To: design team. Subject: kick-off, arm prosthesis on a test stand.

Rehabilitation laboratories want to try muscle-signal control before anyone is fitted with a socket. They need a motor-driven left arm prosthesis for above-elbow amputees, hung on its own stand beside the user's chair. We build these to order, about two a year, each for one laboratory.

The user's muscles are read by the customer's battery-powered recorder (130 x 36 x 170 mm, two M8 holes 80 mm apart, 12 muscle pairs and a ground, touch-proof DIN 42802 leads). A computer on the table sorts the signals and sends one of eight movement commands at a time by radio.

Needs:
- Elbow axis 800 mm above the floor, at least 110 degrees of travel, at least 30 degrees/s.
- 0.3 kg carried in the hand; 30 g test objects at a fingertip.
- The wrist turns on past a full turn, either way.
- Fingertip grip and key grip; the hand closes within 3 s.
- Hand no longer than 200 mm, and no wider than 90 mm across the four fingers' knuckles, as it wears the laboratory's measuring glove; elbow to fingertip at most 500 mm.
- Runs from the laboratory's 7.4 V, 20 A bench supply and draws 60 W in normal work.
- The supply's stop button must cut all motors. The arm and its grip must then hold, and only a separate start button may restart them.
- The stand stays up under a 25 N push at its top, and when the elbow drives the hand on to a table at full force. Floor area at most 0.7 x 1.2 m. Everything together at most 12 kg, as one person moves it.
- The hand comes off without opening the forearm.
- Dry indoor use.

Cost aim: 18,000 euros an arm without recorder and glove, any tooling included.

We have a machine shop with milling, turning, grinding and sheet cutting, plastic printers and an electronics bench. Subcontractors cast, mould, forge, weld, cut gears, heat-treat, plate and make circuit boards.

---

**What the elbow has to lift**

The elbow sets the scale, so I start there. I allow 0.75 kg for the forearm at 0.14 m from the axis, 0.65 kg for the gloved hand at 0.33 m and the 0.3 kg load at 0.35 m. With the forearm level that is 9.81 x (0.105 + 0.215 + 0.105) = 4.2 Nm. At 30 degrees/s this is only 2.2 W, so a small motor will do. The harder demand is that the arm must hold when the stop button cuts the power.

A gearmotor lying across the pivot would be the simplest layout. A 22 mm motor with gearhead and encoder is 65 mm long, though, and I want the housing 50 mm wide so that the forearm still looks like an arm. Ordinary gearing would also need a brake. Standing upright, the motor has a 67 mm room under the turntable, which leaves nothing for one. So I choose a worm. With module 1 on a 12 mm pitch diameter its lead angle is atan(1/12) = 4.8 degrees, and it holds by itself.

The motor stands shaft down and drives the worm through a 36/38 spur pair, and the worm drives a wheel of 42 pitches. With the 21:1 gearhead, 14 mNm x 21 x 38/36 x 42 at 32% efficiency gives 4.2 Nm continuous. At a 6 A limit I expect 10 Nm. Continuous torque only just equals the level load, but the worm carries the load at rest, so the motor sees it only while moving.

At 10 Nm the mesh force is 10/0.021 = 476 N. That goes along the worm into one of two thrust bearings, one for each direction, with a shim to set the end play. The shaft runs in two flanged 10 x 19 x 5 bearings 47 mm apart, and the nearer one takes about 310 N of the mesh force. The worm is case-hardened 16MnCr5 and the wheel phosphor bronze, so the wheel is the part that wears. Its gaps are sunk as throats round the worm, which gives line contact without a special hob. A spring pin joins it to the shaft and sees 10/0.012 = 830 N at each shear plane.

The housing is one piece of 6061, milled from solid. A casting would save metal, but two a year never repay a pattern. A cap below carries motor and worm, and a pan covers the spur gears.

**From elbow to wrist**

The forearm must be light and hold a computer, a motor controller and a power board. Printed ABS shells do that, but not the joint. Each side takes 5 Nm through an 8 mm square, at least 420 N on each face, as the flats end 3 mm off the axis, and ABS would round out. So two 4 mm straps of 7075 take the torque. They spread it into the shell through screws 26 mm apart, which clamp metal sleeves bonded into the wall.

For the wrist I buy a rotator rated at 0.7 Nm. The load held 45 mm off its axis needs 0.3 x 9.81 x 0.045 = 0.13 Nm. A plain lead through the joint would have to be counted and unwound, so a coaxial plug on the axis passes supply and a two-wire bus. It has only four poles, which puts the six motor drivers on a board in the palm.

The hand's collar plugs on to a stainless hub. Three sprung balls carry the torque and slip at about 1.4 Nm, which protects the rotator. Two dog-point screws in a groove keep the hand on while it slips.

**Six motors in a hand 80 mm wide**

Motors in the palm with cords to the fingers would take the driver board's room, and every cord would cross a knuckle. A 10 mm gearmotor, 41.7 mm long, fits inside a first finger segment that is 51 mm from knuckle to middle joint. So each digit carries its own motor, and a sixth across the palm turns the thumb.

The cost aim decides that all six drives are alike: a bought 64:1 gearmotor, a bought mitre pair, and a worm on a wheel of 25 pitches, 1600:1 in all. That gives 1.5 mNm x 1600 x 20.4% = 0.49 Nm. Squeezing 0.3 kg between two pads at a friction of 0.5 takes 2.9 N. At a straight finger's 92 mm, plus 45 mm because the tip is to bend along with it, that is 0.40 Nm, and for thumb rotation at 104 mm it is 0.31 Nm. These worms also have a 4.8 degree lead, so the grip stays without power.

A second motor for each finger's middle joint has no room. A 0.8 mm cord from the wheel's hub bends it instead, 1.09 times as far as the knuckle, and a torsion spring straightens it. A hollow screw in the fingertip takes up the cord. Motor current tells when a finger has met its object, so there are no finger encoders.

The chassis and knuckle forks are milled 7075. Housings, tips and fairings are PA12, printed from powder. Moulds for so many small shapes would swallow the budget at two arms a year.

**A stand that one person can move**

A compact base with edges 150 mm from the centre of mass would need 25 Nm / 0.15 m = 170 N of weight, about 17 kg. That breaks the mass limit, so I use reach in place of ballast: three 500 mm rails of 40 x 40 slotted aluminium, two forward and one back. The same stock, sawn, makes cross rail, post, beam and boom.

The elbow hangs on an M12 stud in a milled hanger. The operator slackens its nut, turns the arm and clamps it again. A disc spring presses the joint on a 30 mm laminate washer with about 2.9 kN. It stays shut up to 2900 x (30² + 12.5²)/(8 x 30) = 12.8 Nm of tilt, above the elbow's 10. A small plate on the hanger gives points for tying leads.

**Power, leads and stopping**

A box on the post takes the supply socket, start button and two USB sockets. One 9 mm cable arches over the stand, loops behind the elbow and is tied fast in the forearm. On the power board a relay feeds both motor rails. The stop button drops it and only the start button pulls it in again. Computer and encoder counts stay live. The recorder keeps its own battery and an isolated USB lead, so the user's electrodes have no path to the mains.

**Putting it together and getting back in**

The elbow's gearing is built on its cap and slides into the housing from below. Then come shaft, wheel pin, bearings, straps, pan and turntable. The boards go into the open lower shell, the wrist unit is screwed on, and the forearm goes on to the straps. Digits are finished singly; the fingers are screwed to the chassis, and the thumb is pinned to its shaft. To change the elbow wheel, the pan comes off and a drift, put through a notch in the cap, drives the pin up out of the shaft.

**Check against the brief**

- Axis height: met, 800 mm.
- Elbow travel: met, 0 to 125 degrees, with stops 3 degrees beyond.
- Elbow speed: to be tested under load. 30 degrees/s needs 4,700 rpm at the motor.
- Load of 0.3 kg: to be tested. Continuous torque has no margin at level. If repeated lifts overheat the motor, its 21:1 gearhead must give way to a higher ratio.
- Objects of 30 g: met; they need 0.04 Nm at the knuckle.
- Wrist: met without the measuring glove. Missed with it, as its lead crosses the wrist outside and the controller must wind each turn back. I ask the laboratory whether its glove can send by radio from a small battery, whose weight the elbow would carry, or whether turns that are wound back will do.
- Grips: both lie within the thumb's 95 degrees of rotation; to be tried on objects.
- Closing: at 35 degrees/s the fingers' 90 degrees take 2.6 s and the thumb's 95 degrees of rotation 2.7 s; to be tested.
- Size: met. The gloved hand is about 182 mm long and 82 mm across the knuckles, and elbow to fingertip is 452 mm.
- Power: the elbow at its limit takes 44 W, which leaves 16 W for the electronics; to be tested. With all motors stalled the whole arm draws up to 12.5 A, or 92 W, which the supply can give.
- Stop, hold and restart: to be tested. The relay cuts all motors, and worms hold elbow and digits, but the wrist rotator has no brake and holds only by the friction of its gearbox. If that yields to 0.19 Nm, the load's 0.13 and 0.65 x 9.81 x 0.01 = 0.06 for a hand whose weight I guess 10 mm off the axis, a friction ring must drag on the wrist hub with 0.3 Nm. That leaves 0.4 of the rotator's 0.7 Nm to turn the loaded hand.
- Tipping: I estimate 32 N sideways at the top with the arm clamped outward, and 27 Nm against 39 Nm with the hand driven on to a table. Both are to be tested. The sideways push sets the place of the outer foot rail, 210 mm outward of the elbow's middle. At 130 mm the stand would take 30 N, but with the arm clamped outward, arm and load take 4.2 Nm of it and leave about 26 N, which is too thin a margin. The 80 mm more, on a cross rail of 690 mm, add 0.08 m x 84 N, the weight without that rail, or 6.7 Nm.
- Floor area: met, 696 x 1046 mm over the base's end caps.
- Mass: to be weighed. The profile alone is 3.84 m x 1.87 kg/m = 7.2 kg, and I estimate 9.7 to 11.2 kg in all.
- Hand removal: met. The glove comes off, then two screws are backed out.
- Recorder: met. Two M8 screws 80 mm apart hold it on the beam, and its 25 DIN 42802 sockets take 12 pairs and the ground.
- Commands: the forearm's computer receives them by Wi-Fi; all eight are to be tested.
- Dry indoor use: met. Boards and bare steel are unsealed, which suits a dry room only.
- Cost: not costed. Six like drives, bought gearmotors, sawn profile and printed shells serve it. Before release, bought parts, subcontracted work and our own hours must be added up against the 18,000 euros.

Weak spots I accept: up to 0.9 degrees of elbow backlash, which is 7 mm at the fingertip; small bronze wheels that will wear; and a single ball bearing that takes the hand's bending at the wrist.

I don't accept the finger drives' lack of a clutch yet. With the hand driven on to a table, the elbow's 10 Nm and the 3.1 Nm of the arm's own weight put 29 N on a fingertip 0.45 m away. That is up to 29 x 0.092 = 2.7 Nm on one finger's worm wheel, over five times its drive's 0.49. If the teeth can't bear it, the knuckle needs a slipping clutch.

**Open points**

The model that follows doesn't show these yet:
- Wrist's hold without current: holds up release until it is measured.
- Glove's link: holds up release until the laboratory has answered.
- Finger wheels' teeth: hold up release until their strength is worked out.
- Cost: holds up release until it is added up.

design.py (build123d, millimetres) builds the pieces and their assembly, and ends with product, the parts list, where each made piece names the folder of its shop programs. Its other words: bodies: what moves as one, the first standing still; joins: how the copies of a body hold; joints: a tree, each at 0 in the pose drawn; flexible: thin and springy; stops: copies that meet at the end of a range; couples: gears, screws, belts and cables; springs: their two ends; cables: drawn only; order: each copy with the way it comes from, and how far; show: about six seconds of the product at work; along: threaded on before the wire is fixed; slings: cloth or cord fast to two bodies; in_place: wound, tied or threaded where it sits; yearly: how many are made in a year; spec: the ratings, loads, sizes and flows of such a product; drives: what moves each axis; tools: tool points with their payload; tolerances: datums, sizes and fits that matter, by piece. Part 1 of 5:

FILE: design.py
import math
from bisect import bisect
from collections import namedtuple
from functools import cache
from itertools import accumulate

from build123d import *


ELBOW_FLEX, WRIST_TURN, FINGER_FLEX, THUMB_TURN, THUMB_FLEX = 52, 22, 16, 70, 28
ELBOW_TRAVEL, FINGER_TRAVEL, THUMB_TURN_TRAVEL, THUMB_OPEN, THUMB_TRAVEL = 125, 90, 95, 15, 72
ELBOW_HEIGHT, FOREARM_LENGTH = 800, 270

# A hole: its mouth, the way in, diameter, depth, "drill", "ream" or "tap", a countersink's diameter, and whether it ends in the metal
Bore = namedtuple("Bore", "at along d depth kind sink blind", defaults=("drill", 0, False))
# A worm drive: the worm's pitch diameter; the wheel's width and backlash, the radius of its throats, their relief at the tips, and which gaps are cut
Worm = namedtuple("Worm", "module teeth d width backlash throat relief gaps")
PITCH = {1.6: 0.35, 2: 0.4, 2.5: 0.45, 3: 0.5, 4: 0.7, 5: 0.8, 6: 0.5, 8: 1.25, 12: 1.75}  # M6 is the fine thread of the gearhead's nose
X, Y, Z = Vector(1, 0, 0), Vector(0, 1, 0), Vector(0, 0, 1)
LEAD_IN, MOUTH, PRESSURE_ANGLE = 0.3, 0.5, 20  # chamfers of turned edges and reamed holes, and of milled seats


def polar(r, angle):
    return r * math.cos(math.radians(angle)), r * math.sin(math.radians(angle))


def radial(r, angle, z, *sizes):
    """A hole toward the z axis."""
    return Bore((*polar(r, angle), z), (*polar(-1, angle), 0), *sizes)


def reamed(at, along, d, depth, blind=False, lead=LEAD_IN):
    """A hole that fits, with a lead-in at its mouth."""
    return Bore(at, along, d, depth, "ream", lead and round(d + 2 * lead, 1), blind)


# Stand: 40 x 40 aluminium profile with 8 mm slots and an M8 core
PROFILE, PROFILE_CORE, SLOT_LIP = 40, 6.8, 4.3
PROFILE_SIDE = [(18.5, 20), (4.1, 20), (4.1, 15.7), (11, 15.7), (11, 13), (5.5, 7.5)]
PROFILE_CELL, PROFILE_CELL_AT = 5.6, 15.4
POST_X, POST_Y, POST_LENGTH, BOOM_Z = -240, 440, 970, 950  # the post stands behind the chair
# 30 Nm or more hold the stand on every edge of its base; the stalled elbow raises 27 Nm against 39
RAIL_X, RAIL_LENGTH = (210, -440), 500  # the outer rail, the inner rail, and the length of both and of the third rail that runs back from the post
CROSS_LENGTH = RAIL_X[0] - RAIL_X[1] + PROFILE
BEAM_LENGTH = 300
BRACKET, BRACKET_WIDTH, BRACKET_WALL, BRACKET_HOLE = 40, 36, 5, 22

# Recorder: origin in the middle of its face. Two sunk panels, above and below the beam, hold touch-proof DIN 42802 sockets
RECORDER, RECORDER_AT, RECORDER_SCREWS, RECORDER_CORNER, RECORDER_SEAM = (130, 36, 170), (-61, 934), (-40, 40), 12, 12
RECORDER_PANELS, PANEL_X, PANEL_DEPTH = [(42, 78), (-77, -12)], (-40, 58), 2.5
JACK, JACK_PITCH, JACK_COLUMNS, JACK_FIELDS, GROUND_JACK = (4, 8, 9), (11, 14), 6, [(-28, 54), (-6, -66)], (-28, -59)  # a socket's bore, depth and collar; each field's first socket
JACKS = [(x + JACK_PITCH[0] * (k // 2), z + JACK_PITCH[1] * (k % 2)) for x, z in JACK_FIELDS for k in range(2 * JACK_COLUMNS)] + [GROUND_JACK]
ELECTRODE_LEAD, BUNDLE_D, BUNDLE_WRAP = 1.6, 8.4, (1.5, 12)
ADAPTER, ADAPTER_AT = (56, 34, 16), (-7, 200)  # the glove's USB adapter, tied on the boom

# Supply box, on the back of the post: x up, z out of its lid
BOX_Z, BOX, BOX_WALL, BOX_CORNER, BOX_SCREWS, BOX_BOSS = 170, (110, 80, 46), 2.4, 5, (-32, 10), 20
LID_THICK, LID_SCREWS = 2, [(s * (BOX[0] / 2 - BOX_CORNER), t * (BOX[1] / 2 - BOX_CORNER)) for s in (1, -1) for t in (1, -1)]
# Its fittings: thread, pitch, size across the nut's flats, and places on the lid (x, y) or in the top wall (y, z)
SUPPLY_SOCKET, START_BUTTON, USB_SOCKET = (20, 1, 24, [(-32, 0)]), (16, 1, 19, [(28, 0)]), (16, 1, 19, [(0, -21), (0, 21)])
MAIN_GLAND, LEAD_GLAND, FITTING_NUT = (16, 1.5, 20, [(0, 16)]), (12, 1.5, 15, [(-21, 16), (21, 16)]), 3
GLAND_THREAD, GLAND_HEIGHT, FITTING_DEPTH = 8, 20, 14

# Hanger: an aluminium bar whose foot takes the elbow's M12 stud. The foot, its laminate washer and disc spring, and the arm that is screwed under the boom
DRUM_OFFSET, TURNTABLE_TOP, WASHER_THICK = 10, 60, 1
HANGER_WIDTH, HANGER_THICK, HANGER_HEIGHT, HANGER_FOOT, HANGER_REACH, HANGER_ROOT = 30, 10, 124, 7, 17, 4.2
HANGER_Z, HANGER_BACK = ELBOW_HEIGHT + TURNTABLE_TOP + WASHER_THICK, HANGER_REACH + HANGER_THICK
HANGER_ARM, HANGER_ARM_THICK, HANGER_ARM_TOP, HANGER_SCREWS = 86, 9, BOOM_Z - PROFILE / 2 - HANGER_Z, (48, 76)
# The perforated plate lies on the bar's face under one screw, and a pin keeps it from turning: (x, z) from the screw
PLATE_SCREW_Z, PLATE_THICK, PLATE_X, PLATE_FOOT, PLATE_HEEL, PLATE_SLANT, PLATE_CORNER = 74, 3, (-10, 23), -24, 9, 34, 4.5
PLATE_PIN, PLATE_HOLE, PLATE_HOLES = (4, 11), 4.5, [(18, 2 + 15 * k) for k in (-1, 0, 1)]
HANGER_HOLES = [Bore((0, y, HANGER_ARM_TOP - HANGER_ARM_THICK), (0, 0, 1), 9, HANGER_ARM_THICK) for y in HANGER_SCREWS]
HANGER_HOLES += [Bore((0, HANGER_REACH, PLATE_SCREW_Z), (0, 1, 0), 8, HANGER_THICK + 2, "tap"), reamed((PLATE_PIN[0], HANGER_REACH, PLATE_SCREW_Z + PLATE_PIN[1]), (0, 1, 0), 2.98, HANGER_THICK),
                 reamed((0, 0, 0), (0, 0, 1), 12.1, HANGER_FOOT, lead=MOUTH)]
BOOM_FRONT = DRUM_OFFSET + HANGER_BACK + 8
BOOM_LENGTH = POST_Y - PROFILE / 2 - BOOM_FRONT
# The spring, 2.05 high when free, clamps with 2.9 kN: 5 MPa on the washer, which stays shut up to 12.8 Nm of tilt
WASHER_D, WASHER_BORE, DISC_SPRING_THICK, DISC_SPRING_HEIGHT = 30, 12.5, 1.5, 1.65

# Elbow: origin on the pivot, x outward, y to the rear. Its gearing and bearings
DRUM_D, DRUM_HALF, DRUM_FOOT, DRUM_TOP, BARREL_R, BARREL_CORNER = 62, 25, -13, 54, 28, 10
# The round neck stands on a nose in front; a web joins it to the motor's tower behind, and both flare into the shoulders
NECK_D, NECK_Y, TOWER_D, NECK_WAIST, NOSE, NOSE_ROOT = 22, -9, 28, 8.2, (11.5, -25, 25), 5.2  # the nose: half width, front and top
FLARE_Z, FLARE_ANGLE, FLARE_LAND = 31, 30, 0.2
WINDOW, WINDOW_AT, WINDOW_CORNER = (8, 12), (2.5, 43), 3.2
ELBOW_MODULE, ELBOW_TEETH, ELBOW_WORM_D, ELBOW_WHEEL_WIDTH, ELBOW_WORM_BACKLASH = 1, 42, 12, 8, 0.14
# The bronze wheel is a sector of 20 gaps, each sunk as a throat round the hardened worm, so that they bear along a line: 270 MPa at the rated torque
ELBOW_GEARING = Worm(ELBOW_MODULE, ELBOW_TEETH, ELBOW_WORM_D, ELBOW_WHEEL_WIDTH, 0.1, 8, 0.08, range(-3, 17))
ELBOW_WORM_AT = (-7, (ELBOW_MODULE * ELBOW_TEETH + ELBOW_WORM_D) / 2)
ELBOW_MOTOR_AT, ELBOW_MOTOR_D, ELBOW_MOTOR_LENGTH, ELBOW_MOTOR_PILOT, MOTOR_ROOM = (10.5, 21), 22, 65, 10, 23
ELBOW_MOTOR_SCREWS, MOTOR_SCREW_WELL = [polar(8.5, a) for a in (0, 120, 240)], (4.5, 3)
WORM_CAP_THICK, PAN_DEPTH, PAN_FLOOR, PAN_FRONT, PAN_CORNER, PAN_EDGE = 7, 8, 2, -14, 3, 1
WORM_FOOT = DRUM_FOOT - WORM_CAP_THICK
SPUR_MODULE, MOTOR_GEAR_TEETH, WORM_GEAR_TEETH, SPUR_WIDTH, SPUR_BACKLASH = 0.5, 36, 38, 4.5, 0.06
SPUR_Z = WORM_FOOT - 0.7 - SPUR_WIDTH
MOTOR_SHAFT_D, MOTOR_SHAFT_FLAT, MOTOR_GEAR_PLAY = 4, 1.5, 0.03
WORM_GEAR_BORE, WORM_GEAR_FIT = 4.8, 0.035  # the worm's gear drives it by a heavy press fit
SEAT_FIT, JOURNAL_FIT, END_PLAY = 0.01, 0.005, 0.1  # ball bearings: N7 seats, k5 journals
SHAFT_BEARING, WORM_BEARING, WORM_THRUST_BEARING, WORM_BUSH, WRIST_BEARING = (10, 19, 5), (5, 11, 5), (6, 12, 4.5), (6, 8, 6), (25, 37, 7)
# The wheel's room is vaulted in steps, whose edges lie on this radius at these angles from level
CHEEK_IN, DRUM_CORNER, VAULT_R, VAULT_ANGLES = 16, 5.2, 23, (0, 24, 38, 52, 69, 90)
VAULT = [(polar(VAULT_R, a)[0], polar(VAULT_R, b)[1]) for a, b in zip(VAULT_ANGLES, VAULT_ANGLES[1:])]
WORM_HEAD, WORM_ROOM_D, WORM_ROOM_BACK, WHEEL_SLOT, WHEEL_SLOT_CORNER = 13, 16, 30, (14.5, 26, 22), 3.2  # the slot's width, and its length in cap and pan
WHEEL_WELL, WHEEL_WELL_DEPTH = (41, -1), 6  # in the cap's top: its length, and its middle
# The worm's thrust, 476 N at most, goes to a thrust bearing at each end; it runs in a bush above and in a floating ball bearing below
WORM_SEAT, WORM_SEAT_DEPTH, WORM_SEAT_FLOOR, WORM_END_PLAY, BUSH_DEPTH = WORM_BEARING[1] + SEAT_FIT, WORM_BEARING[2] + 0.3, 8, 0.04, WORM_BUSH[2] + 0.5
# A DIN 988 shim on the cap takes up the stack's 0.2 either way: it is picked from 0.1 to 0.5, in steps of 0.05, for 0.02 to 0.07 of end play
WORM_SHIM = (6.1, 12, 0.3)
BEARING_FLANGE = (21, 1)
CHEEK_FACE = DRUM_HALF + BEARING_FLANGE[1] + END_PLAY / 2
# Two pins in the wheel meet one in the cheek just past each end of the travel; the encoder is zeroed there. Angles from the rear upward
STOP_D, STOP_R, STOP_ANGLE, OVERTRAVEL = 5, 14, 45, 3
STOP_APART = 2 * math.degrees(math.asin(STOP_D / 2 / STOP_R)) + OVERTRAVEL
CHEEK_STOP = reamed((-DRUM_HALF, *polar(STOP_R, STOP_ANGLE)), (1, 0, 0), STOP_D - 0.02, DRUM_HALF - CHEEK_IN)
WHEEL_STOPS = [Bore((*polar(STOP_R, a), ELBOW_WHEEL_WIDTH / 2), (0, 0, -1), STOP_D, ELBOW_WHEEL_WIDTH, "drill", STOP_D + 2 * LEAD_IN) for a in (STOP_ANGLE - STOP_APART, STOP_ANGLE + STOP_APART + ELBOW_TRAVEL)]
TURNTABLE_SCREW_R, TURNTABLE_BOSS = 23, 10
WORM_CAP_SCREWS, PAN_SCREWS, WORM_CAP_DOWELS = [(-20, -18.5), (20, -18.5)], [(-20.5, 20), (8, 36), (21, 11)], [(-20.5, 13), (20.5, -10)]
GREASE_HOLE = Bore((ELBOW_WORM_AT[0], -BARREL_R, -3), (0, 1, 0), 3, BARREL_R - VAULT_R, "tap")
MOTOR_LEAD, MOTOR_LEAD_TURN, MOTOR_LEAD_Z, GROMMET_RIM = 4, 70, 48.5, (10, 1.5)
MOTOR_LEAD_HOLE = Bore((*(a + b for a, b in zip(ELBOW_MOTOR_AT, polar(TOWER_D / 2, MOTOR_LEAD_TURN))), MOTOR_LEAD_Z), (*polar(-1, MOTOR_LEAD_TURN), 0), 6.5, 4)
DRUM_HOLES = [Bore((*p, DRUM_FOOT), (0, 0, 1), 3, 6.5, "tap", 0, True) for p in WORM_CAP_SCREWS + PAN_SCREWS] + [CHEEK_STOP, GREASE_HOLE, MOTOR_LEAD_HOLE]
DRUM_HOLES += [Bore((0, DRUM_OFFSET + s * TURNTABLE_SCREW_R, DRUM_TOP), (0, 0, -1), 5, 12, "tap", 0, True) for s in (1, -1)]
DRUM_DOWEL_HOLES = [reamed((*p, DRUM_FOOT), (0, 0, 1), 2.48, 5, True) for p in WORM_CAP_DOWELS]
MOTOR_SCREW_SPOTS = [(ELBOW_MOTOR_AT[0] + x, ELBOW_MOTOR_AT[1] + y) for x, y in ELBOW_MOTOR_SCREWS]
WORM_CAP_HOLES = [Bore((*p, 0), (0, 0, -1), d, WORM_CAP_THICK) for d, spots in ((3.4, WORM_CAP_SCREWS + PAN_SCREWS), (2.4, MOTOR_SCREW_SPOTS)) for p in spots]
WORM_CAP_DOWEL_HOLES = [reamed((*p, -WORM_CAP_THICK), (0, 0, 1), 2.52, WORM_CAP_THICK) for p in WORM_CAP_DOWELS]
PAN_HOLES = [Bore((*p, 0), (0, 0, -1), 3.4, PAN_DEPTH) for p in PAN_SCREWS] + [Bore((*p, 0), (0, 0, -1), 2.8, 4, "drill", 3.4, True) for p in WORM_CAP_DOWELS]
STRAP_IN, STRAP_THICK, STRAP_EYE, STRAP_WIDTH, STRAP_LENGTH, STRAP_SCREWS, SHAFT_SQUARE = 29, 4, 13, 18, 94.5, (63, 89), 8
STRAP_OUT, STRAP_SQUARE = STRAP_IN + STRAP_THICK, SHAFT_SQUARE + 0.06
STRAP_HOLES = [Bore((x, 0, STRAP_THICK), (0, 0, -1), 5, STRAP_THICK, "tap") for x in STRAP_SCREWS]
# Turned pieces: rows of (diameter, from, to) along z
RIM_RING, RIM_SEAT = (56, 3), (55, 57.8)  # the black O-ring, and its groove in the turntable's rim
TURNTABLE = [(58.6, DRUM_TOP, RIM_SEAT[1]), (62, RIM_SEAT[1], TURNTABLE_TOP), (12, TURNTABLE_TOP, 85)]
STUD_THREAD = (67, TURNTABLE[-1][2])
TURNTABLE_HOLES = [Bore((0, s * TURNTABLE_SCREW_R, TURNTABLE_TOP), (0, 0, -1), 5.5, TURNTABLE_TOP - DRUM_TOP, "drill", 11.2) for s in (1, -1)]
TURNTABLE_HOLES += [Bore((*polar(22, a), TURNTABLE_TOP), (0, 0, -1), 3, 2.5, blind=True) for a in range(25, 360, 90)]  # for a pin spanner
SHAFT_SHOULDER, SHAFT_END, SHAFT_PIN_AT, SHAFT_PIN_TURN = CHEEK_FACE - SHAFT_BEARING[2], STRAP_OUT - 0.2, 8.5, -40
ELBOW_SHAFT = [(10 + JOURNAL_FIT, -SHAFT_END, -SHAFT_SHOULDER), (11.97, -SHAFT_SHOULDER, SHAFT_SHOULDER), (10 + JOURNAL_FIT, SHAFT_SHOULDER, SHAFT_END)]
ELBOW_SHAFT_HOLES = [Bore((0, 0, s * SHAFT_END), (0, 0, -s), 5, 11, "tap", 0, True) for s in (1, -1)]
ELBOW_SHAFT_HOLES += [radial(6, SHAFT_PIN_TURN, ELBOW_WORM_AT[0] + SHAFT_PIN_AT, 4, 12)]
PIVOT_SPACER, PIVOT_SPACER_BORE = [(12.5, CHEEK_FACE, CHEEK_FACE + 0.6), (25, CHEEK_FACE + 0.6, STRAP_IN)], [(10.1, CHEEK_FACE, STRAP_IN)]
PIVOT_CAP, PIVOT_CAP_EDGE = [(24, STRAP_OUT, STRAP_OUT + 5)], 0.8
PIVOT_CAP_HOLES = [Bore((0, 0, PIVOT_CAP[0][2]), (0, 0, -1), 5.5, 5, "drill", 11.2)]
ELBOW_WHEEL = [(ELBOW_MODULE * (ELBOW_TEETH + 2), -ELBOW_WHEEL_WIDTH / 2, ELBOW_WHEEL_WIDTH / 2), (20, ELBOW_WHEEL_WIDTH / 2, 13)]
ELBOW_WHEEL_BORE, WHEEL_PIN_HOLE = [(12, ELBOW_WHEEL[0][1], ELBOW_WHEEL[1][2])], radial(ELBOW_WHEEL[1][0] / 2, SHAFT_PIN_TURN, SHAFT_PIN_AT, 4, ELBOW_WHEEL[1][0])
ELBOW_WHEEL_HOLES = [WHEEL_PIN_HOLE, *WHEEL_STOPS]
# To change the wheel, its pin is driven on out of the shaft, into a hole in the vault
DRUM_HOLES += [Bore((ELBOW_WORM_AT[0] + SHAFT_PIN_AT, 0, VAULT_R), (0, 0, 1), 5, 4, blind=True)]
ELBOW_WORM_LENGTH, ELBOW_WORM_TIP, ELBOW_WORM_SHANK = 13, ELBOW_WORM_D + 2 * ELBOW_MODULE, 9
WORM_SHOULDERS = (DRUM_FOOT + WORM_SHIM[2] + WORM_THRUST_BEARING[2], WORM_HEAD - WORM_THRUST_BEARING[2] - WORM_END_PLAY)
ELBOW_WORM = [(WORM_GEAR_BORE + WORM_GEAR_FIT, SPUR_Z, SPUR_Z + SPUR_WIDTH), (WORM_BEARING[0] + JOURNAL_FIT, SPUR_Z + SPUR_WIDTH, WORM_FOOT + WORM_BEARING[2]), (WORM_THRUST_BEARING[0] + JOURNAL_FIT, WORM_FOOT + WORM_BEARING[2], WORM_SHOULDERS[0]),
              (ELBOW_WORM_SHANK, WORM_SHOULDERS[0], -ELBOW_WORM_LENGTH / 2), (ELBOW_WORM_TIP, -ELBOW_WORM_LENGTH / 2, ELBOW_WORM_LENGTH / 2), (ELBOW_WORM_SHANK, ELBOW_WORM_LENGTH / 2, WORM_SHOULDERS[1]),
              (WORM_THRUST_BEARING[0] + JOURNAL_FIT, WORM_SHOULDERS[1], WORM_HEAD - 2), (WORM_BUSH[0] - 0.02, WORM_HEAD - 2, WORM_HEAD + WORM_BUSH[2] - 0.2)]

# Forearm: x from the pivot to the wrist, y outward, z to the front. Rows: x, y0, y1, z0, z1, fullness, widest line
FOREARM_SKIN = [(12, -37, 37, -34, 38, 2.8, 0), (68, -37, 37, -34, 38, 2.8, 0), (80, -37, 37, -39, 38, (2.8, 3.5), 0), (110, -37, 37, -39, 37, (2.7, 3.5), 0),
                (144, -36, 36, -38, 36, (2.6, 3.4), 0), (158, -35, 35, -33, 35, 2.5, 0), (180, -32, 32, -31, 32, 2.3, 0), (206, -29, 29, -29, 29, 2, 0), (256, -29, 29, -29, 29, 2, 0)]
SHELL_WALL, SEAM, SEAM_Z = 3, 0.3, 15
EAR_START, EAR_HEEL, OPENING_Z, OPENING_END, COVER_START, SHELL_END, COVER_END, WRIST_END = 15, 32, -18, 72, 54, 179, 206, 253
COVER_SCREWS, COVER_TABS, COVER_TONGUE = [(59, 25), (59, -25)], (104, 166), (16, 4, 22.5, 25.5)
MAIN_CABLE, TIE_BRIDGE, TIE_POST = 9, ((48, 54), (OPENING_Z, -13)), (4, -6)  # the thick cable is tied to a post between the ears
MAIN_CABLE_X = TIE_BRIDGE[0][1] + MAIN_CABLE / 2 + 0.1
# The strap screws clamp stepped metal sleeves, which are bonded into the printed wall under their heads
STRAP_WALL = FOREARM_SKIN[0][2] - STRAP_OUT
STRAP_SLEEVE, STRAP_SLEEVE_PLAY, SLOTTED_HEAD = [(9, -STRAP_WALL, -STRAP_WALL / 2), (11.5, -STRAP_WALL / 2, 0)], 0.3, (9.3, 0.55)
STRAP_SLEEVE_HOLES = [Bore((0, 0, 0), (0, 0, -1), 5.3, STRAP_WALL, "drill", SLOTTED_HEAD[0] + 2 * SLOTTED_HEAD[1])]
# The leads of elbow and wrist plug into two upright sockets, each tied to a post: its foot on the post's face, and the way it faces
LEAD_SOCKETS, LEAD_SOCKET, LEAD_PLUG, LEAD_POST = [((TIE_BRIDGE[0][0], 15.5, OPENING_Z), (-1, 0, 0)), ((168, 13, -10), (0, 1, 0))], (7, 13, 17), (9, 23.5), (6, 13)
BAND_X, BAND_THICK, BAND_FLAP = (110, 143), 2.5, 1.5
BAR_LENGTH, BAR_WIDTH, BAR_THICK, BAR_SCREWS, BAR_DEPTH = 48, 10, 4, (160, 198), 3.8  # the bars inside
BAR_PLACES = [(115, 35.7, 29.9), (245, 35.7, 29.9), (180, 32.6, 29.3)]  # angle from the front, the skin's radius at each screw
BAR_PITCH = BAR_SCREWS[1] - BAR_SCREWS[0]
BAR_HOLES = [Bore((s * BAR_PITCH / 2, 0, 0), (0, 0, -1), 3, BAR_THICK, "tap") for s in (1, -1)]
# Boards. The computer has the Raspberry Pi's four M2.5 holes on 58 x 49
BOARD, STANDOFF = 1.6, 11
PI_SIZE, PI_AT, PI_HOLES = (85, 56), (120.5, 0, -8), [(x, y) for x in (-29, 29) for y in (-24.5, 24.5)]
PI_MIDDLE, PI_PORT_LIP, PI_SIDE_LIP = -10, 2, 1.5  # its sockets stand so far past the board's end and side
PI_PORTS = [(-19, 14, 17, 15.5), (-1, 14, 17, 15.5), (17.8, 16, 21, 13.5)]  # USB and network: y, width, depth, height
PI_SIDE_PORTS = [(10.6, 8, 6, 3), (32, 15, 12, 6.5)]  # supply and HDMI: from the card's end, width, depth, height
PI_JACK, PI_JACK_BARREL = (53.5, 7, 12.5, 6.2), (6, 2.5)  # the 3.5 mm jack; the strap and its pad end short of the barrel
CONTROLLER_SIZE, CONTROLLER_AT, CONTROLLER_HOLES = (48, 42), (120, 0, -29), [(x, y) for x in (-20.5, 20.5) for y in (-17.5, 17.5)]
POWER_BOARD, POWER_BOARD_CORNER, POWER_BOARD_HOLE, POWER_BOARD_Z = (65, 56), 3, 2.7, PI_AT[2] + BOARD + STANDOFF
POWER_PLUGS = {"supply": (-28, -3), "stop": (17.5, -2), "controller": (-11.6, 22.4), "serial": (27.5, -6), "hand": (26, 13)}

# Wrist: z of its turned pieces is x of the forearm. A 50 mm class wrist ring; all inside it
SLEEVE_START, RING_START, BEARING_START, WRIST_SCREW_AT, WRIST_SCREW_ANGLES = 210, 238, 246, 242, (45, 135, 225, 315)
WRIST_SEAT, PLUNGER_AT, PLUNGER_ANGLES, HUB_HEX = 51, 259.5, (0, 120, 240), 14
# The balls only carry torque. Two dog points run in a groove all round the hub, and keep the hand on while it slips
LOCK_GROOVE, LOCK_ANGLES, LOCK_DOG = (25, 261.4, 264), (30, 210), (2.5, 2)
LOCK_AT = (LOCK_GROOVE[1] + LOCK_GROOVE[2]) / 2
BALL_RAMP = 0.4  # a chamfer on each edge of the groove lifts the balls out of it as the hand goes on or off
# A Hall switch in the ring sees a magnet in the collar once a turn; the encoder is zeroed there
HOME_R, HOME_ANGLE, HOME_MAGNET_ANGLE, HOME_SWITCH_D, HOME_MAGNET, HOME_SLOT = 20.75, 70, -23, 3, (4, 2), 4
HOME_SWITCH_AT, HOME_MAGNET_AT = polar(HOME_R, HOME_ANGLE), polar(HOME_R, HOME_MAGNET_ANGLE)
WRIST_SLEEVE, WRIST_SLEEVE_BORE = [(WRIST_SEAT - 0.3, SLEEVE_START, WRIST_END)], [(36.2, SLEEVE_START, 224), (46.2, 224, WRIST_END)]
WRIST_SLEEVE_HOLES = [radial(WRIST_SEAT / 2, a, WRIST_SCREW_AT, 3.4, 3) for a in WRIST_SCREW_ANGLES]
WRIST_RING, WRIST_RING_BORE = [(46.1, RING_START, WRIST_END), (56, WRIST_END, WRIST_END + 2)], [(WRIST_BEARING[1] - SEAT_FIT, RING_START, WRIST_END), (34, WRIST_END, WRIST_END + 2)]
ROTATOR_SCREWS = [polar(20.75, a) for a in (0, 90, 180, 270)]
WRIST_RING_HOLES = [radial(23.05, a, WRIST_SCREW_AT, 3, 5, "tap") for a in WRIST_SCREW_ANGLES] + [Bore((*p, RING_START), (0, 0, 1), 2, 5, "tap", 0, True) for p in ROTATOR_SCREWS]
WRIST_RING_HOLES += [Bore((*HOME_SWITCH_AT, RING_START), (0, 0, 1), HOME_SWITCH_D + 0.1, WRIST_RING[1][2] - RING_START)]
WRIST_HUB, WRIST_HUB_BORE = [(WRIST_BEARING[0] + JOURNAL_FIT, 243, WRIST_END), (27.95, WRIST_END, 266)], [(13.9, 243, 254), (21, 254, 266)]
CLIP_GROOVE = (23.9, BEARING_START - 1.3, BEARING_START)  # DIN 471, 25 mm
WRIST_HUB_HOLES = [radial(13.98, a, PLUNGER_AT, 1, 1.4, "drill", 2.4, True) for a in PLUNGER_ANGLES]
COLLAR, COLLAR_BORE = [(54, WRIST_END + 2.5, FOREARM_LENGTH)], [(28, WRIST_END + 2.5, 266.1), (13, 266.1, 269), (15.2, 269, FOREARM_LENGTH)]
COLLAR_SCREWS, COLLAR_SCREW_SEAT, COLLAR_COUNTERBORE = [polar(18.5, a) for a in (100, 260, 55, 305)], 263, 6
COLLAR_HOLES = [radial(27, a, PLUNGER_AT, 5, 13.5, "tap") for a in PLUNGER_ANGLES] + [radial(27, a, LOCK_AT, 4, 13.5, "tap") for a in LOCK_ANGLES]
COLLAR_HOLES += [Bore((*p, COLLAR[0][1]), (0, 0, 1), 3.4, 14.5) for p in COLLAR_SCREWS]

# Digit: origin on the knuckle, x along it, z to its back. Its drive
DIGIT_MODULE, DIGIT_TEETH, DIGIT_WORM_D, DIGIT_WHEEL_WIDTH, DIGIT_WORM_LENGTH, DIGIT_BACKLASH, DIGIT_WORM_BACKLASH = 0.5, 25, 6, 4, 5, 0.05, 0.08
DIGIT_WORM_X = -(DIGIT_MODULE * DIGIT_TEETH + DIGIT_WORM_D) / 2
DIGIT_MOTOR_Z, DIGIT_MOTOR_FACE, DIGIT_MOTOR_D, DIGIT_MOTOR_LENGTH, MOTOR_TAG = 12, -0.4, 10, 41.7, 2
MITRE_MODULE, MITRE_TEETH, MITRE_BACK, MITRE_FACE, PIN_D = 0.4, 16, 6.3, 1.5, 2.5
# Worm and mitre gears slide dry on to flats. The worm floats between two limbs; a set screw holds each gear, and with it the pin. D-bores: diameter, and axis to flat
WORM_BORE, MITRE_BORE, SLIP = (2.5, 1.02), (2, 0.77), 0.03
MITRE_HUB_D, GEAR_SCREW, FLAT_TURN = 4.8, (1.6, 2), 90  # the flats are turned so that the screws face the bracket's open side
GEAR_SCREW_HOLE = radial(MITRE_HUB_D / 2, 0, 1.25 - MITRE_BACK, GEAR_SCREW[0], MITRE_HUB_D / 2, "tap")
# The gearhead's shaft ends in a pilot that runs in a post of the bracket, so that its gear lies between two bearings
SHAFT_PILOT_D, PILOT_POST = 1.5, ((-9.9, -7.5), (10.3, 13.7))
DIGIT_MOTOR_SHAFT = [(MITRE_BORE[0] - SLIP, -5.65, 6.7), (SHAFT_PILOT_D - SLIP, 6.7, 9.2)]
# The bronze wheels are sectors of ten gaps, each sunk as a throat round the worm and relieved at the tips; run in with the worm, they bear along a line
DIGIT_GEARING = Worm(DIGIT_MODULE, DIGIT_TEETH, DIGIT_WORM_D, DIGIT_WHEEL_WIDTH, DIGIT_BACKLASH, 4, 0.05, range(-8, 2))
DIGIT_WORM, DIGIT_WORM_EDGE = [(DIGIT_WORM_D + 2 * DIGIT_MODULE, -DIGIT_WORM_LENGTH / 2, DIGIT_WORM_LENGTH / 2)], 1.15  # its ends are chamfered to the root
WORM_PIN = [(WORM_BORE[0] - SLIP, -6, DIGIT_WORM_LENGTH / 2 - 0.1), (MITRE_BORE[0] - SLIP, DIGIT_WORM_LENGTH / 2 - 0.1, 9.7)]
WORM_PIN_FLATS = [(WORM_BORE[1] - SLIP / 2, -DIGIT_WORM_LENGTH / 2), (MITRE_BORE[1] - SLIP / 2, DIGIT_MOTOR_Z - MITRE_BACK)]
# The cord runs from the wheel's hub once round a bronze drum on the middle joint, and on to a hollow screw in the tip: its y as it comes and as it leaves
CORD, CORD_Y, CORD_OUT_Y, CORD_HUB_D, CORD_DRUM_D = 0.8, -4.2, -3.35, 9.2, 8.4
CORD_HUB_R, CORD_DRUM_R = (CORD_HUB_D + CORD) / 2, (CORD_DRUM_D + CORD) / 2
TIP_RATIO = CORD_HUB_R / CORD_DRUM_R
DIGIT_WHEEL_HUB, WHEEL_FLAT, WHEEL_FLAT_END = (CORD_HUB_D, DIGIT_WHEEL_WIDTH / 2, 5.4), 4, DIGIT_WHEEL_WIDTH / 2 + 0.4
DIGIT_WHEEL_BORE = [(3.02, -DIGIT_WHEEL_WIDTH / 2, DIGIT_WHEEL_HUB[2])]
KNOT_SEAT = 2.7  # a flat under the hub, for the drill to start on and the knot to bear on
DIGIT_WHEEL_HOLES = [Bore((2.8, KNOT_SEAT, -CORD_Y), (0, -1, 0), 1, 7)]
# The web's heel stalls the open finger on its block's floor; the housing stalls the shut one on the block's nose
WEB_Y, WEB_OUTLINE = (3.8, 5.8), [(-12.4, -6.7), (-9, -6.7), (3.5, -3.5), (3.5, 3.5), (DIGIT_MOTOR_FACE, 7.2), (DIGIT_MOTOR_FACE, 16.2), (-7.5, 16.2), (-12.4, 11.3)]
LIMB_X, LIMB_Z, LIMB_Y, MOTOR_LIMB, SPINDLE_BOSS = (-12.4, -6.6), (DIGIT_WORM_LENGTH / 2 + 0.1, 5.6), -2.7, (-2.8, 7.2, 16.2, -4.2), (3.4, 2.2)
SHELL_SCREWS = [(-4.4, 13.2), (-4.4, 8.2), (-9.4, 8.2)]  # two for the housing, one for the cap
BRACKET_HOLES = [reamed((DIGIT_WORM_X, 0, -LIMB_Z[1]), (0, 0, 1), WORM_BORE[0], LIMB_Z[1] - LIMB_Z[0]), Bore((DIGIT_WORM_X, 0, LIMB_Z[0]), (0, 0, 1), MITRE_BORE[0], LIMB_Z[1] - LIMB_Z[0], "ream"),
                 Bore((DIGIT_MOTOR_FACE, 0, DIGIT_MOTOR_Z), (-1, 0, 0), 6, DIGIT_MOTOR_FACE - MOTOR_LIMB[0], "tap"),
                 reamed((PILOT_POST[0][1], 0, DIGIT_MOTOR_Z), (-1, 0, 0), SHAFT_PILOT_D, PILOT_POST[0][1] - PILOT_POST[0][0])]
BRACKET_HOLES += [Bore((x, WEB_Y[1], z), (0, -1, 0), 1.6, 2, "tap") for x, z in SHELL_SCREWS]
DIGIT_BRACKET_HOLES, THUMB_BRACKET_HOLES = ([*BRACKET_HOLES, reamed((0, SPINDLE_BOSS[1], 0), (0, 1, 0), d, WEB_Y[1] - SPINDLE_BOSS[1])] for d in (3.04, 5.04))
KNUCKLE_HALF, KNUCKLE_ROOM, KNUCKLE_REAR, KNUCKLE_TOP, KNUCKLE_BOTTOM, KNUCKLE_WALL, CAP_SEAM = 7, (-5.6, 5.85), -14.3, 19, -5.5, 1.2, -6.8
MIDDLE_JOINT, EAR_R, EAR_Y, TONGUE_R, TIP_START = (51, 11), 7, (5, 7.4), 5, 8.5
HOUSING_SKIN = [(1, -6.6, 6.6, 4.4, 18.6, 3.2, 11.5), (14, -7.9, 7.9, 4, 19.3, 3, 11.5), (30, -7.9, 7.9, 4, 19.2, 3, 11.5), (45.6, -8, 8, 3.7, 19, 3.2, 11.5)]
HOUSING_WINDOW = ((-1, 4.6), (-3.9, 3.9), (5, 9))  # where the rooms of wheel and motor meet
LEAD_WAY, LEAD_EXIT, MOTOR_TAG_X = (-4.9, 15.3), (-4.4, 1), DIGIT_MOTOR_FACE + DIGIT_MOTOR_LENGTH + MOTOR_TAG / 2
TIP_SKIN = [(TIP_START, -7.8, 7.8, -7.2, 7.4, 2.8, 0), (21, -7.4, 7.4, -7.4, 6.4, 2.6, -0.5), (30, -7, 7, -10, 3, 2.4, -3.5), (41, -6.4, 6.4, -13, -2, 2.2, -7.5)]
SHORT_TIP_SKIN = [*TIP_SKIN[:2], (27, -7, 7, -8.8, 4.4, 2.4, -2.2), (36, -6.4, 6.4, -11, 0, 2.2, -5.5)]
THUMB_TIP_SKIN = [(7.4, -9, 9, -8.5, 8.5, 2.8, 0), (18, -8.5, 8.5, -9, 6.5, 2.6, -1.2), (27, -8, 8, -11, 3.5, 2.4, -3.7), (38, -7.5, 7.5, -14, -1.5, 2.2, -7.7)]
TIP_END = (5.5, "dome")
HOUSING_HOLES = [reamed((MIDDLE_JOINT[0], EAR_Y[1], MIDDLE_JOINT[1]), (0, -1, 0), PIN_D - 0.06, 2 * EAR_Y[1]), reamed((0, -KNUCKLE_HALF, 0), (0, 1, 0), 3.04, 2 * KNUCKLE_HALF)]
TONGUE_HALF = EAR_Y[0] - 0.25
THUMB_TIP_HOLES = [reamed((0, TONGUE_HALF, 0), (0, -1, 0), PIN_D + 0.02, 2 * TONGUE_HALF)]
# The drum's sleeve is pressed through both cheeks of the tip's tongue: it is the joint's bush and the spring's arbor
CORD_DRUM_WIDTH, DRUM_SEAT_D, TONGUE_CHEEK = 2, 6.5, 1.6
DRUM_SHOULDER = CORD_DRUM_WIDTH - TONGUE_HALF
CORD_DRUM, CORD_DRUM_BORE = [(CORD_DRUM_D, -TONGUE_HALF, DRUM_SHOULDER), (DRUM_SEAT_D + 0.07, DRUM_SHOULDER, TONGUE_HALF)], [(PIN_D + 0.02, -TONGUE_HALF, TONGUE_HALF)]
TIP_HOLES = [reamed((0, DRUM_SHOULDER, 0), (0, 1, 0), DRUM_SEAT_D, TONGUE_HALF - DRUM_SHOULDER)]
TONGUE_HEEL = (HOUSING_SKIN[-1][0] - MIDDLE_JOINT[0] + 0.15, 4, 6.3)  # it meets the housing's end just past straight: x, and from and to in z
# The cord is knotted in the head of the hollow M3 screw, which is backed out until the cord is taut with the finger open: 6 degrees a turn, 25 either way
ADJUSTER, ADJUSTER_RUN_OUT, ADJUSTER_SLOT, ADJUSTER_WELL_D = [(3, -9, 0), (4.6, 0, 4)], 1.2, (1, 1), 5
ADJUSTER_HOLES = [Bore((0, 0, ADJUSTER[0][1]), (0, 0, 1), 1.2, 10, sink=1.6, blind=True), Bore((0, 0, ADJUSTER[1][2]), (0, 0, -1), 2.6, 2.8, blind=True)]
ADJUSTER_RISE, ADJUSTER_INSERT, ADJUSTER_INSERT_AT, ADJUSTER_AT = 15, (3, 4, 4), 17, 20  # its slope, its insert, and how far along the cord the insert's mouth and the head lie
# A torsion spring straightens the tip. It is wound up 40 degrees at straight: 6 N mm there, and 22 N mm and 1100 MPa in the fist
SPRING_WIRE, SPRING_R, SPRING_PITCH, SPRING_TURNS, SPRING_PRELOAD = 0.6, 4.2, 0.64, 5.25, 40
SPRING_FOOT, SPRING_KNEE_R, SPRING_SHIN, SPRING_LEG, SPRING_SEAT_D = 3, 1.2, 4.8, 13, 1
SPRING_WOUND, SPRING_Y = SPRING_TURNS + FINGER_FLEX * TIP_RATIO / 360, DRUM_SHOULDER + TONGUE_CHEEK + 0.45
BLOCK_X, BLOCK_FLOOR, BLOCK_Y, BLOCK_EYE, BLOCK_RIB, BLOCK_SCREW, BLOCK_DOWEL = (-15, 3.5), (-11, -7), (7.2, 9.2), 4.5, (-4, 2), -7.5, -12.3
RIB_TOP, FORK_LEAD = -WHEEL_FLAT - 0.02, 0.8
# The spindle slides through the near cheek, wheel, bracket and housing, and is tight in the far cheek alone
SPINDLE_HOLES = [reamed((0, y, 0), (0, 1, 0), d, BLOCK_Y[1] - BLOCK_Y[0], lead=lead) for y, d, lead in ((-BLOCK_Y[1], 3.02, LEAD_IN), (BLOCK_Y[0], 2.98, 0))]
BLOCK_SCREW_HOLE = Bore((BLOCK_SCREW, 0, BLOCK_FLOOR[0]), (0, 0, 1), 3, 4, "tap")
BLOCK_HOLES = [*SPINDLE_HOLES, BLOCK_SCREW_HOLE, reamed((BLOCK_DOWEL, 0, BLOCK_FLOOR[0]), (0, 0, 1), 2.02, 4)]
# The thumb's knuckle stands so far off its rotation axis that the thumb clears the palm and shuts on the side of the index finger
CARRIER_FLOOR, THUMB_OFFSET, SHROUD_SCREW, SHROUD_SLOT_Z = -12, 15, (-10.3, -6.9), 10
SHROUD_WINDOW = (14, 10, 3)  # width, height and corner: the motor's lead clears the hand board through the thumb's whole turn
THUMB_SHAFT_D, CROSS_PIN_D, CARRIER_REAR, CARRIER_PIN_Z = 5, 1.5, -THUMB_OFFSET - 5, (CARRIER_FLOOR + BLOCK_FLOOR[1]) / 2
# The open thumb stalls with the lower edge of its bracket's web flat on a ledge of the carrier, just past the travel
WEB_SLOPE = math.degrees(math.atan2(WEB_OUTLINE[2][1] - WEB_OUTLINE[1][1], WEB_OUTLINE[2][0] - WEB_OUTLINE[1][0]))
LEDGE_X, LEDGE_TOP = (-12.1, -8.5), Vector(WEB_OUTLINE[1][0], 0, WEB_OUTLINE[1][1]).rotate(Axis.Y, WEB_SLOPE).Z
# A dowel in the chassis runs in an arc slot under the carrier, and stalls the thumb's rotation just past each end
THUMB_STOP, THUMB_STOP_R, THUMB_STOP_ANGLE, THUMB_SLOT = (2.5, 8), 7.5, 40, (2.6, 2.2)
SHROUD_SCREW_HOLES = [Bore((SHROUD_SCREW[0], s * BLOCK_Y[1], SHROUD_SCREW[1]), (0, -s, 0), 2, 4.5, "tap", 0, True) for s in (1, -1)]
CARRIER_HOLES = [*SPINDLE_HOLES, *SHROUD_SCREW_HOLES, *(Bore((-THUMB_OFFSET, s * BLOCK_Y[1], CARRIER_PIN_Z), (0, -s, 0), CROSS_PIN_D, BLOCK_Y[1] - 1, "drill", CROSS_PIN_D + 2 * LEAD_IN) for s in (1, -1)),
                 reamed((-THUMB_OFFSET, 0, CARRIER_FLOOR), (0, 0, 1), THUMB_SHAFT_D, BLOCK_FLOOR[1] - CARRIER_FLOOR)]

# Hand: origin on the wrist face, x to the fingers, y to the back of the hand, z to the thumb
KNUCKLES, KNUCKLE_Y = {"index": (87, 28.5), "middle": (89, 9.5), "ring": (85, -9.5), "little": (78, -28.5)}, 3
THUMB_AXIS, THUMB_X = (-4.3, 21), 34  # the thumb's rotation axis
PLATE_TOP = KNUCKLE_Y + BLOCK_FLOOR[0]
PLATE_UNDER, WRIST_WALL, THUMB_WALL, CHASSIS_CORNER = PLATE_TOP - 4, (6, 21.3, 14), (THUMB_X - CARRIER_FLOOR + 0.2, 6, 32.3, 12), 3.2  # the chassis
THUMB_WALL_END = THUMB_WALL[0] + THUMB_WALL[1]
THUMB_DRIVE_X = THUMB_WALL_END + WEB_Y[1]
THUMB_STOP_HOLE = reamed((THUMB_WALL[0], *(a + b for a, b in zip(THUMB_AXIS, polar(THUMB_STOP_R, 90 + THUMB_STOP_ANGLE)))), (1, 0, 0), THUMB_STOP[0] - 0.02, THUMB_WALL[1])
# The thumb's shaft slides through wheel, bracket, bush and carrier up to its head, and is cross-pinned to wheel and carrier
THUMB_WHEEL_HUB, THUMB_WHEEL_PIN_Z = (8, DIGIT_WHEEL_WIDTH / 2, 5.8), 3.9
THUMB_WHEEL_BORE, THUMB_WHEEL_HOLES = [(THUMB_SHAFT_D, -DIGIT_WHEEL_WIDTH / 2, THUMB_WHEEL_HUB[2])], [radial(THUMB_WHEEL_HUB[0] / 2, 270, THUMB_WHEEL_PIN_Z, CROSS_PIN_D, THUMB_WHEEL_HUB[0])]
THUMB_SHAFT_HEAD, THUMB_PINS_AT = THUMB_DRIVE_X + THUMB_WHEEL_HUB[2], (THUMB_X - CARRIER_PIN_Z, THUMB_DRIVE_X + THUMB_WHEEL_PIN_Z)
THUMB_SHAFT = [(THUMB_SHAFT_D - 0.02, THUMB_X - BLOCK_FLOOR[1], THUMB_SHAFT_HEAD), (7, THUMB_SHAFT_HEAD, THUMB_SHAFT_HEAD + 1.2)]
THUMB_SHAFT_HOLES = [radial(THUMB_SHAFT_D / 2, 0, z, CROSS_PIN_D, THUMB_SHAFT_D) for z in THUMB_PINS_AT]
HAND_BOARD, HAND_BOARD_AT, HAND_BOARD_HOLES, BOARD_BOSS = (42, 28), (30, -3, -10.5), [(-15, -10.5), (17.5, 10.5)], 4.6
HAND_BOARD_CORNER, HAND_BOARD_HOLE = 2, 2.2
HAND_PLUG_PITCH = 5.3
HAND_PLUGS = {"wrist": (-17, 3), **{name: (x, (k - 2) * HAND_PLUG_PITCH) for x, names in ((17.5, KNUCKLES), (-9, ("thumb", "thumb turn"))) for k, name in enumerate(names)}}
FAIRING_SCREWS, FAIRING_WRIST_SCREW = [(57.5, -27), (68.5, 19)], (3, -10)
# The palm's screw wells, 0.5 wider than the heads: place, boss, counterbore, and the floor under the head
PALM_WELLS = [*((p, 8, 6, 1.4) for p in FAIRING_SCREWS), (FAIRING_WRIST_SCREW, 7.4, 5.5, 3)]
CHASSIS_HOLES = [Bore((0, u, v), (1, 0, 0), 3, WRIST_WALL[0], "tap") for u, v in COLLAR_SCREWS]
CHASSIS_HOLES += [Bore((0, 0, 0), (1, 0, 0), 13, WRIST_WALL[0]), reamed((THUMB_WALL_END, *THUMB_AXIS), (-1, 0, 0), 7, THUMB_WALL[1], lead=MOUTH), THUMB_STOP_HOLE]

CHASSIS_HOLES += [Bore((THUMB_WALL_END, THUMB_AXIS[0] + z, THUMB_AXIS[1] - x), (-1, 0, 0), 1.8, THUMB_WALL[1]) for x, z in SHELL_SCREWS]
CHASSIS_HOLES += [Bore((x + BLOCK_SCREW, PLATE_UNDER, z), (0, 1, 0), 3.4, 4, "drill", 6.8) for x, z in KNUCKLES.values()]
CHASSIS_HOLES += [reamed((x + BLOCK_DOWEL, PLATE_TOP, z), (0, -1, 0), 1.98, 4) for x, z in KNUCKLES.values()]
CHASSIS_HOLES += [Bore((x, PLATE_TOP, z), (0, -1, 0), 3.2, 4) for x, z in FAIRING_SCREWS]
CHASSIS_HOLES += [Bore((HAND_BOARD_AT[0] + u, HAND_BOARD_AT[1], HAND_BOARD_AT[2] - v), (0, -1, 0), 2, HAND_BOARD_AT[1] - PLATE_UNDER, "tap") for u, v in HAND_BOARD_HOLES]
CHASSIS_HOLES += [Bore((FAIRING_WRIST_SCREW[0], y, FAIRING_WRIST_SCREW[1]), (0, s, 0), 2.5, 6, "tap", 0, True) for y, s in ((PLATE_UNDER, 1), (WRIST_WALL[2], -1))]
PALM_SKIN = [(0.3, -27, 27, -27, 27, 2.1, 0), (12, -24, 30, -29, 31, 2.6, 0), (30, -19, 34.5, -34, 36, 3.6, 0), (50, -17, 31.5, -38, 39.5, 5.2, 0), (64, -16, 28.5, -40, 40, 6.6, 0),
             (79, -15.7, 25.5, -40, 40, 6.6, 0), (93, -15.5, 25, -40, 40, 6.6, 0)]
FAIRING_WALL, FAIRING_RIB, FAIRING_SEAM, SHROUD_R, SHROUD_X = 1.5, 5, 2, 15, (11, THUMB_X - CARRIER_FLOOR - 0.2)
SHROUD_SKIN = [(2, -13.5, 13.5, -45.4, -11.3, 3.5, -29), (20, -13.5, 13.5, -45.4, -11.3, 3.5, -29), (30, -12.5, 12.5, -45, -13, 3.2, -29), (38, -11, 11, -44, -18, 3, -31)]
# The hood's room clears the gloved thumb at its stop, and its roof ends in a blunt lip
HOOD_R, HOOD_REAR, HOOD_CORNER, HOOD_LIP = 20.9, -15.9, 4, 17
HOOD_DIMPLE, HOOD_DIMPLES = (4, 1.5), [(-3, 5), *((x, z) for x in (2.5, 9) for z in (1.8, 8.2))]
GLOVE_GAP, GLOVE_THICK, STALL_X = 0.03, 0.8, (12, 43)
GLOVE_KNUCKLE, GLOVE_JOINT = (2.5, -11.5, 11.5, -18.5, 22, 3.8, 1.8), (0, -8.4, 8.4, -8.6, 8.6, 5, 0)  # its inside at a knuckle and at a middle joint
# The cloth ball of the thumb, from inside the palm to the stall: each section's lean toward the fingers, and its row in the carrier's frame
BALL_SKIN = [(0, (-33, -7, 7, -16, 22, 3, 4)), (0, (-26, -14.5, 14.5, -23, 27, 3.2, 7)), (0, (-14, -19, 19, -29, 28.5, 3, 7)), (5, (0, -19, 19, -31, 26.5, 2.7, 2)),
             (15, (10, -17.5, 17.5, -25, 25.5, 2.6, 2)), (24, (19, -13, 13, -11.5, 23, 2.6, 6))]
BALL_END, THUMB_SEAM, THUMB_SEAM_AT = 26, (64, 58, 18), (35.5, -1)  # the seam round the ball: length, width and corner, and its middle
WEB_SKIN = [(44, -14, 14, -4, 43.5, (1.8, 2), 9), (56, -13.5, 13.5, -4, 32, (1.8, 2), 6), (70, -12, 12, -4, 21.5, (1.9, 2), 4), (86, -10, 10, -4, 14.5, 2, 3)]
CUFF_RIBS = [(r, z + k) for z in (228, 234, 240) for r, k in ((34.5, 0), (35.5, 3))]
CUFF_NECK = [(33.5, 248), (32.5, 266), (29.5, 270.3), (27.7, 270.3)]
CUFF = [(31, 208), (35, 208), (36, 212), (36, 226), *CUFF_RIBS, (34.5, 246), *CUFF_NECK[:3], (27.1, 270.3), (27.1, 258), (31, 256)]
CUFF_TAB, CUFF_TAB_ANGLES = [(33, 227), (38.5, 227), (35.5, 262), (32, 262)], (135, 60)  # its hook-and-loop tab on the inner side: from, and how far round
GLOVE_TONGUE = [(28.1, 271.5), (30, 271.5), (34.5, 266), (33.7, 262.5), (35, 259), (34.1, 255.5), (34.3, 248)]  # it laps over the cuff in two folds
GLOVE_TONGUE_R, GLOVE_TONGUE_TURN = 20, -20
CUFF_BOX, CUFF_BOX_AT = (44, 19, 34), (240, 32, -WRIST_TURN)

# The electrodes stick to the user's stump in pairs, each over a muscle: the snap's angle round the stump, its height, and the pad's slant
STUMP_AT, STUMP_R, PAD, PAD_CUP, PAD_REACH, PAD_THICK, SNAP_D = (-163, 50), 48, (27, 21), (20, 14.5), 20, 0.8, 14
RED_SITES = [(-73, 1002, 9), (-86, 961, 20), (-71, 930, 3), (-121, 914, 7), (-24, 916, 18), (-64, 871, 21), (-113, 856, 38), (-22, 872, 40)]
BLACK_SITES = [(-80, 978, 4), (-40, 952, 11), (-74, 912, 17), (-120, 936, 5), (-23, 893, 15), (-74, 891, 21), (-123, 876, 30)]
RED_SITES += [(14, 952, 15), (24, 908, 15), (66, 938, 10), (80, 892, 10)]  # on the far side of the stump
BLACK_SITES += [(28, 862, 20), (10, 975, 15), (27, 885, 15), (77, 915, 10), (79, 869, 10), (63, 964, 10)]  # the last is the ground electrode


# Lofted skins

def section(x, y0, y1, z0, z1, n, mid):
    """The outline across X at x: y0 to y1 wide at height mid, z0 to z1 high. n: 2 an ellipse, 3 full, 6 nearly square, as (above, below)."""
    y, half, edges = (y0 + y1) / 2, (y1 - y0) / 2, []
    for high, power in zip((z1 - mid, z0 - mid), n):
        turns = [k * math.pi / 400 for k in range(401)]
        rise = [abs(math.sin(t)) ** (2 / power) if 0 < k < 400 else 0 for k, t in enumerate(turns)]
        fine = [Vector(x, y + half * math.copysign(abs(math.cos(t)) ** (2 / power), math.cos(t)), mid + high * r) for t, r in zip(turns, rise)]
        run = [0, *accumulate((b - a).length for a, b in zip(fine, fine[1:]))]
        spots = [(bisect(run, s := run[-1] * k / 12) - 1, s) for k in range(1, 12)]
        points = [fine[0], *(fine[i] + (fine[i + 1] - fine[i]) * ((s - run[i]) / (run[i + 1] - run[i])) for i, s in spots), fine[-1]]
        ways = [Vector(0, 0, way * high).normalized() * (run[-1] / 12) for way in (1, -1)]
        edges.append(Edge.make_spline(points, ways, parameters=list(range(13)), scale=False))
    return Wire(edges)


def domed(row, depth, slope):
    """Rows that close an end over depth; their widest line keeps the slope with which it comes."""
    x, y0, y1, z0, z1, n, mid = row
    y, backs = (y0 + y1) / 2, [(f, depth * (1 - math.sqrt(1 - f * f))) for f in (1, 0.97, 0.9, 0.8, 0.65, 0.5, 0.35, 0.2)]
    return [(x - back, y + (y0 - y) * f, y + (y1 - y) * f, z + (z0 - mid) * f, z + (z1 - mid) * f, n, z) for f, back in backs for z in [mid - slope * back]]


def even(rows):
    """Rows at even steps, on curves that pass through the given ones and never overshoot them."""
    flat = [(*r[:5], *(r[5] if isinstance(r[5], tuple) else (r[5], r[5])), r[6]) for r in rows]
    steps = [math.hypot(b[0] - a[0], max(abs(v - u) for u, v in zip(a[1:5], b[1:5]))) for a, b in zip(flat, flat[1:])]
    rates = [[(v - u) / h for u, v in zip(a, b)] for a, b, h in zip(flat, flat[1:], steps)]
    slopes = [rates[0], *([2 * p * q / (p + q) if p * q > 0 else 0 for p, q in zip(a, b)] for a, b in zip(rates, rates[1:])), rates[-1]]
    out, count = [], min(max(round(sum(steps) / 7), 2 * len(rows)), 40)
    for i in range(count):
        s, k = i * sum(steps) / (count - 1), 0
        while k < len(steps) - 1 and s > steps[k]:
            s, k = s - steps[k], k + 1
        t, h = s / steps[k], steps[k]
        r = [(1 + 2 * t) * (1 - t) ** 2 * a + t * (1 - t) ** 2 * h * p + t * t * (3 - 2 * t) * b + t * t * (t - 1) * h * q for a, b, p, q in zip(flat[k], flat[k + 1], slopes[k], slopes[k + 1])]
        out.append((*r[:5], (r[5], r[6]), r[7]))
    return out


def body(rows, wall=0, end=None):
    """A smooth solid along X through the rows, wall inside them (outside, if negative). A room runs 1 past an open end; end closes the last row with a dome."""
    rows = [(r[0], r[1] + wall, r[2] - wall, r[3] + wall, r[4] - wall, *r[5:]) for r in rows]
    past = 1 if wall > 0 or -0.2 < wall < 0 else 0
    first, last = (rows[0][0] - past, *rows[0][1:]), (rows[-1][0] + (-wall if end else past), *rows[-1][1:])
    slope = (rows[-1][-1] - rows[-2][-1]) / (rows[-1][0] - rows[-2][0])
    return Solid.make_loft([section(*r) for r in even([first, *rows[1:-1], *(domed(last, end[0] - wall, slope) if end else [last])])])


@cache
def forearm_body(wall=0):
    return body(FOREARM_SKIN, wall)


@cache
def palm_body(wall=0):
    return body(PALM_SKIN, wall)


# Features that many pieces share

def slab(x, y, z, mode=Mode.ADD):
    """A box between the given limits."""
    with Locations(tuple(sum(v) / 2 for v in (x, y, z))):
        Box(*(abs(v[1] - v[0]) for v in (x, y, z)), mode=mode)


def rod(at, along, d, length, mode=Mode.ADD):
    add(Solid.make_cylinder(d / 2, length, Plane(at, z_dir=along)), mode=mode)


def drill(bores):
    """Holes as the jig makes them: threads at the major diameter, and in a blind hole room for the tool's lead and the drill's point."""
    for at, along, d, depth, kind, sink, blind in bores:
        mouth = Plane(at, z_dir=along)
        rod(at, along, d, depth, Mode.SUBTRACT)
        if blind:
            core, more = {"tap": (d - PITCH.get(d, 0), 2 * PITCH.get(d, 0)), "ream": (d - 0.2, 0.6), "drill": (d, 0)}[kind]
            rod(at, along, core, depth + more, Mode.SUBTRACT)
            add(Solid.make_cone(core / 2, 0, 0.3 * core, mouth.offset(depth + more)), mode=Mode.SUBTRACT)
        if sink:
            add(Solid.make_cone(sink / 2 + 0.5, d / 2 - 0.1, (sink - d) / 2 + 0.6, mouth.offset(-0.5)), mode=Mode.SUBTRACT)


def seat(at, along, d, depth, lead=MOUTH):
    """A bored seat with a lead-in at its mouth."""
    drill([Bore(at, along, d, depth, sink=d + 2 * lead)])


def ring_groove(d, start, end):
    with BuildSketch(Plane.XY.offset(start)) as outside:
        Circle(d)
        Circle(d / 2, mode=Mode.SUBTRACT)
    extrude(outside.sketch, end - start, dir=Z, mode=Mode.SUBTRACT)


def d_bore(d, flat):
    """A D, for a shaft with a flat on +x."""
    with BuildSketch() as bore:
        Circle(d / 2)
        with Locations((flat, 0)):
            Rectangle(d, d, align=(Align.MIN, Align.CENTER), mode=Mode.SUBTRACT)
    return bore.sketch


def contour(rows, inside=False, lead=LEAD_IN):
    """(radius, z) along a turned face, with a lead-in chamfer on every outer edge."""
    way, points = -1 if inside else 1, []
    for k, (d, z0, z1) in enumerate(rows):
        before, after = (way * (d - rows[i][0]) / 2 if 0 <= i < len(rows) else 9 for i in (k - 1, k + 1))
        points += [(d / 2 - way * min(lead, before), z0), (d / 2, z0 + min(lead, before))] if before > 0 else [(d / 2, z0)]
        points += [(d / 2, z1 - min(lead, after)), (d / 2 - way * min(lead, after), z1)] if after > 0 else [(d / 2, z1)]
    return [p for p, q in zip(points, [None, *points]) if q is None or math.dist(p, q) > 1e-6]
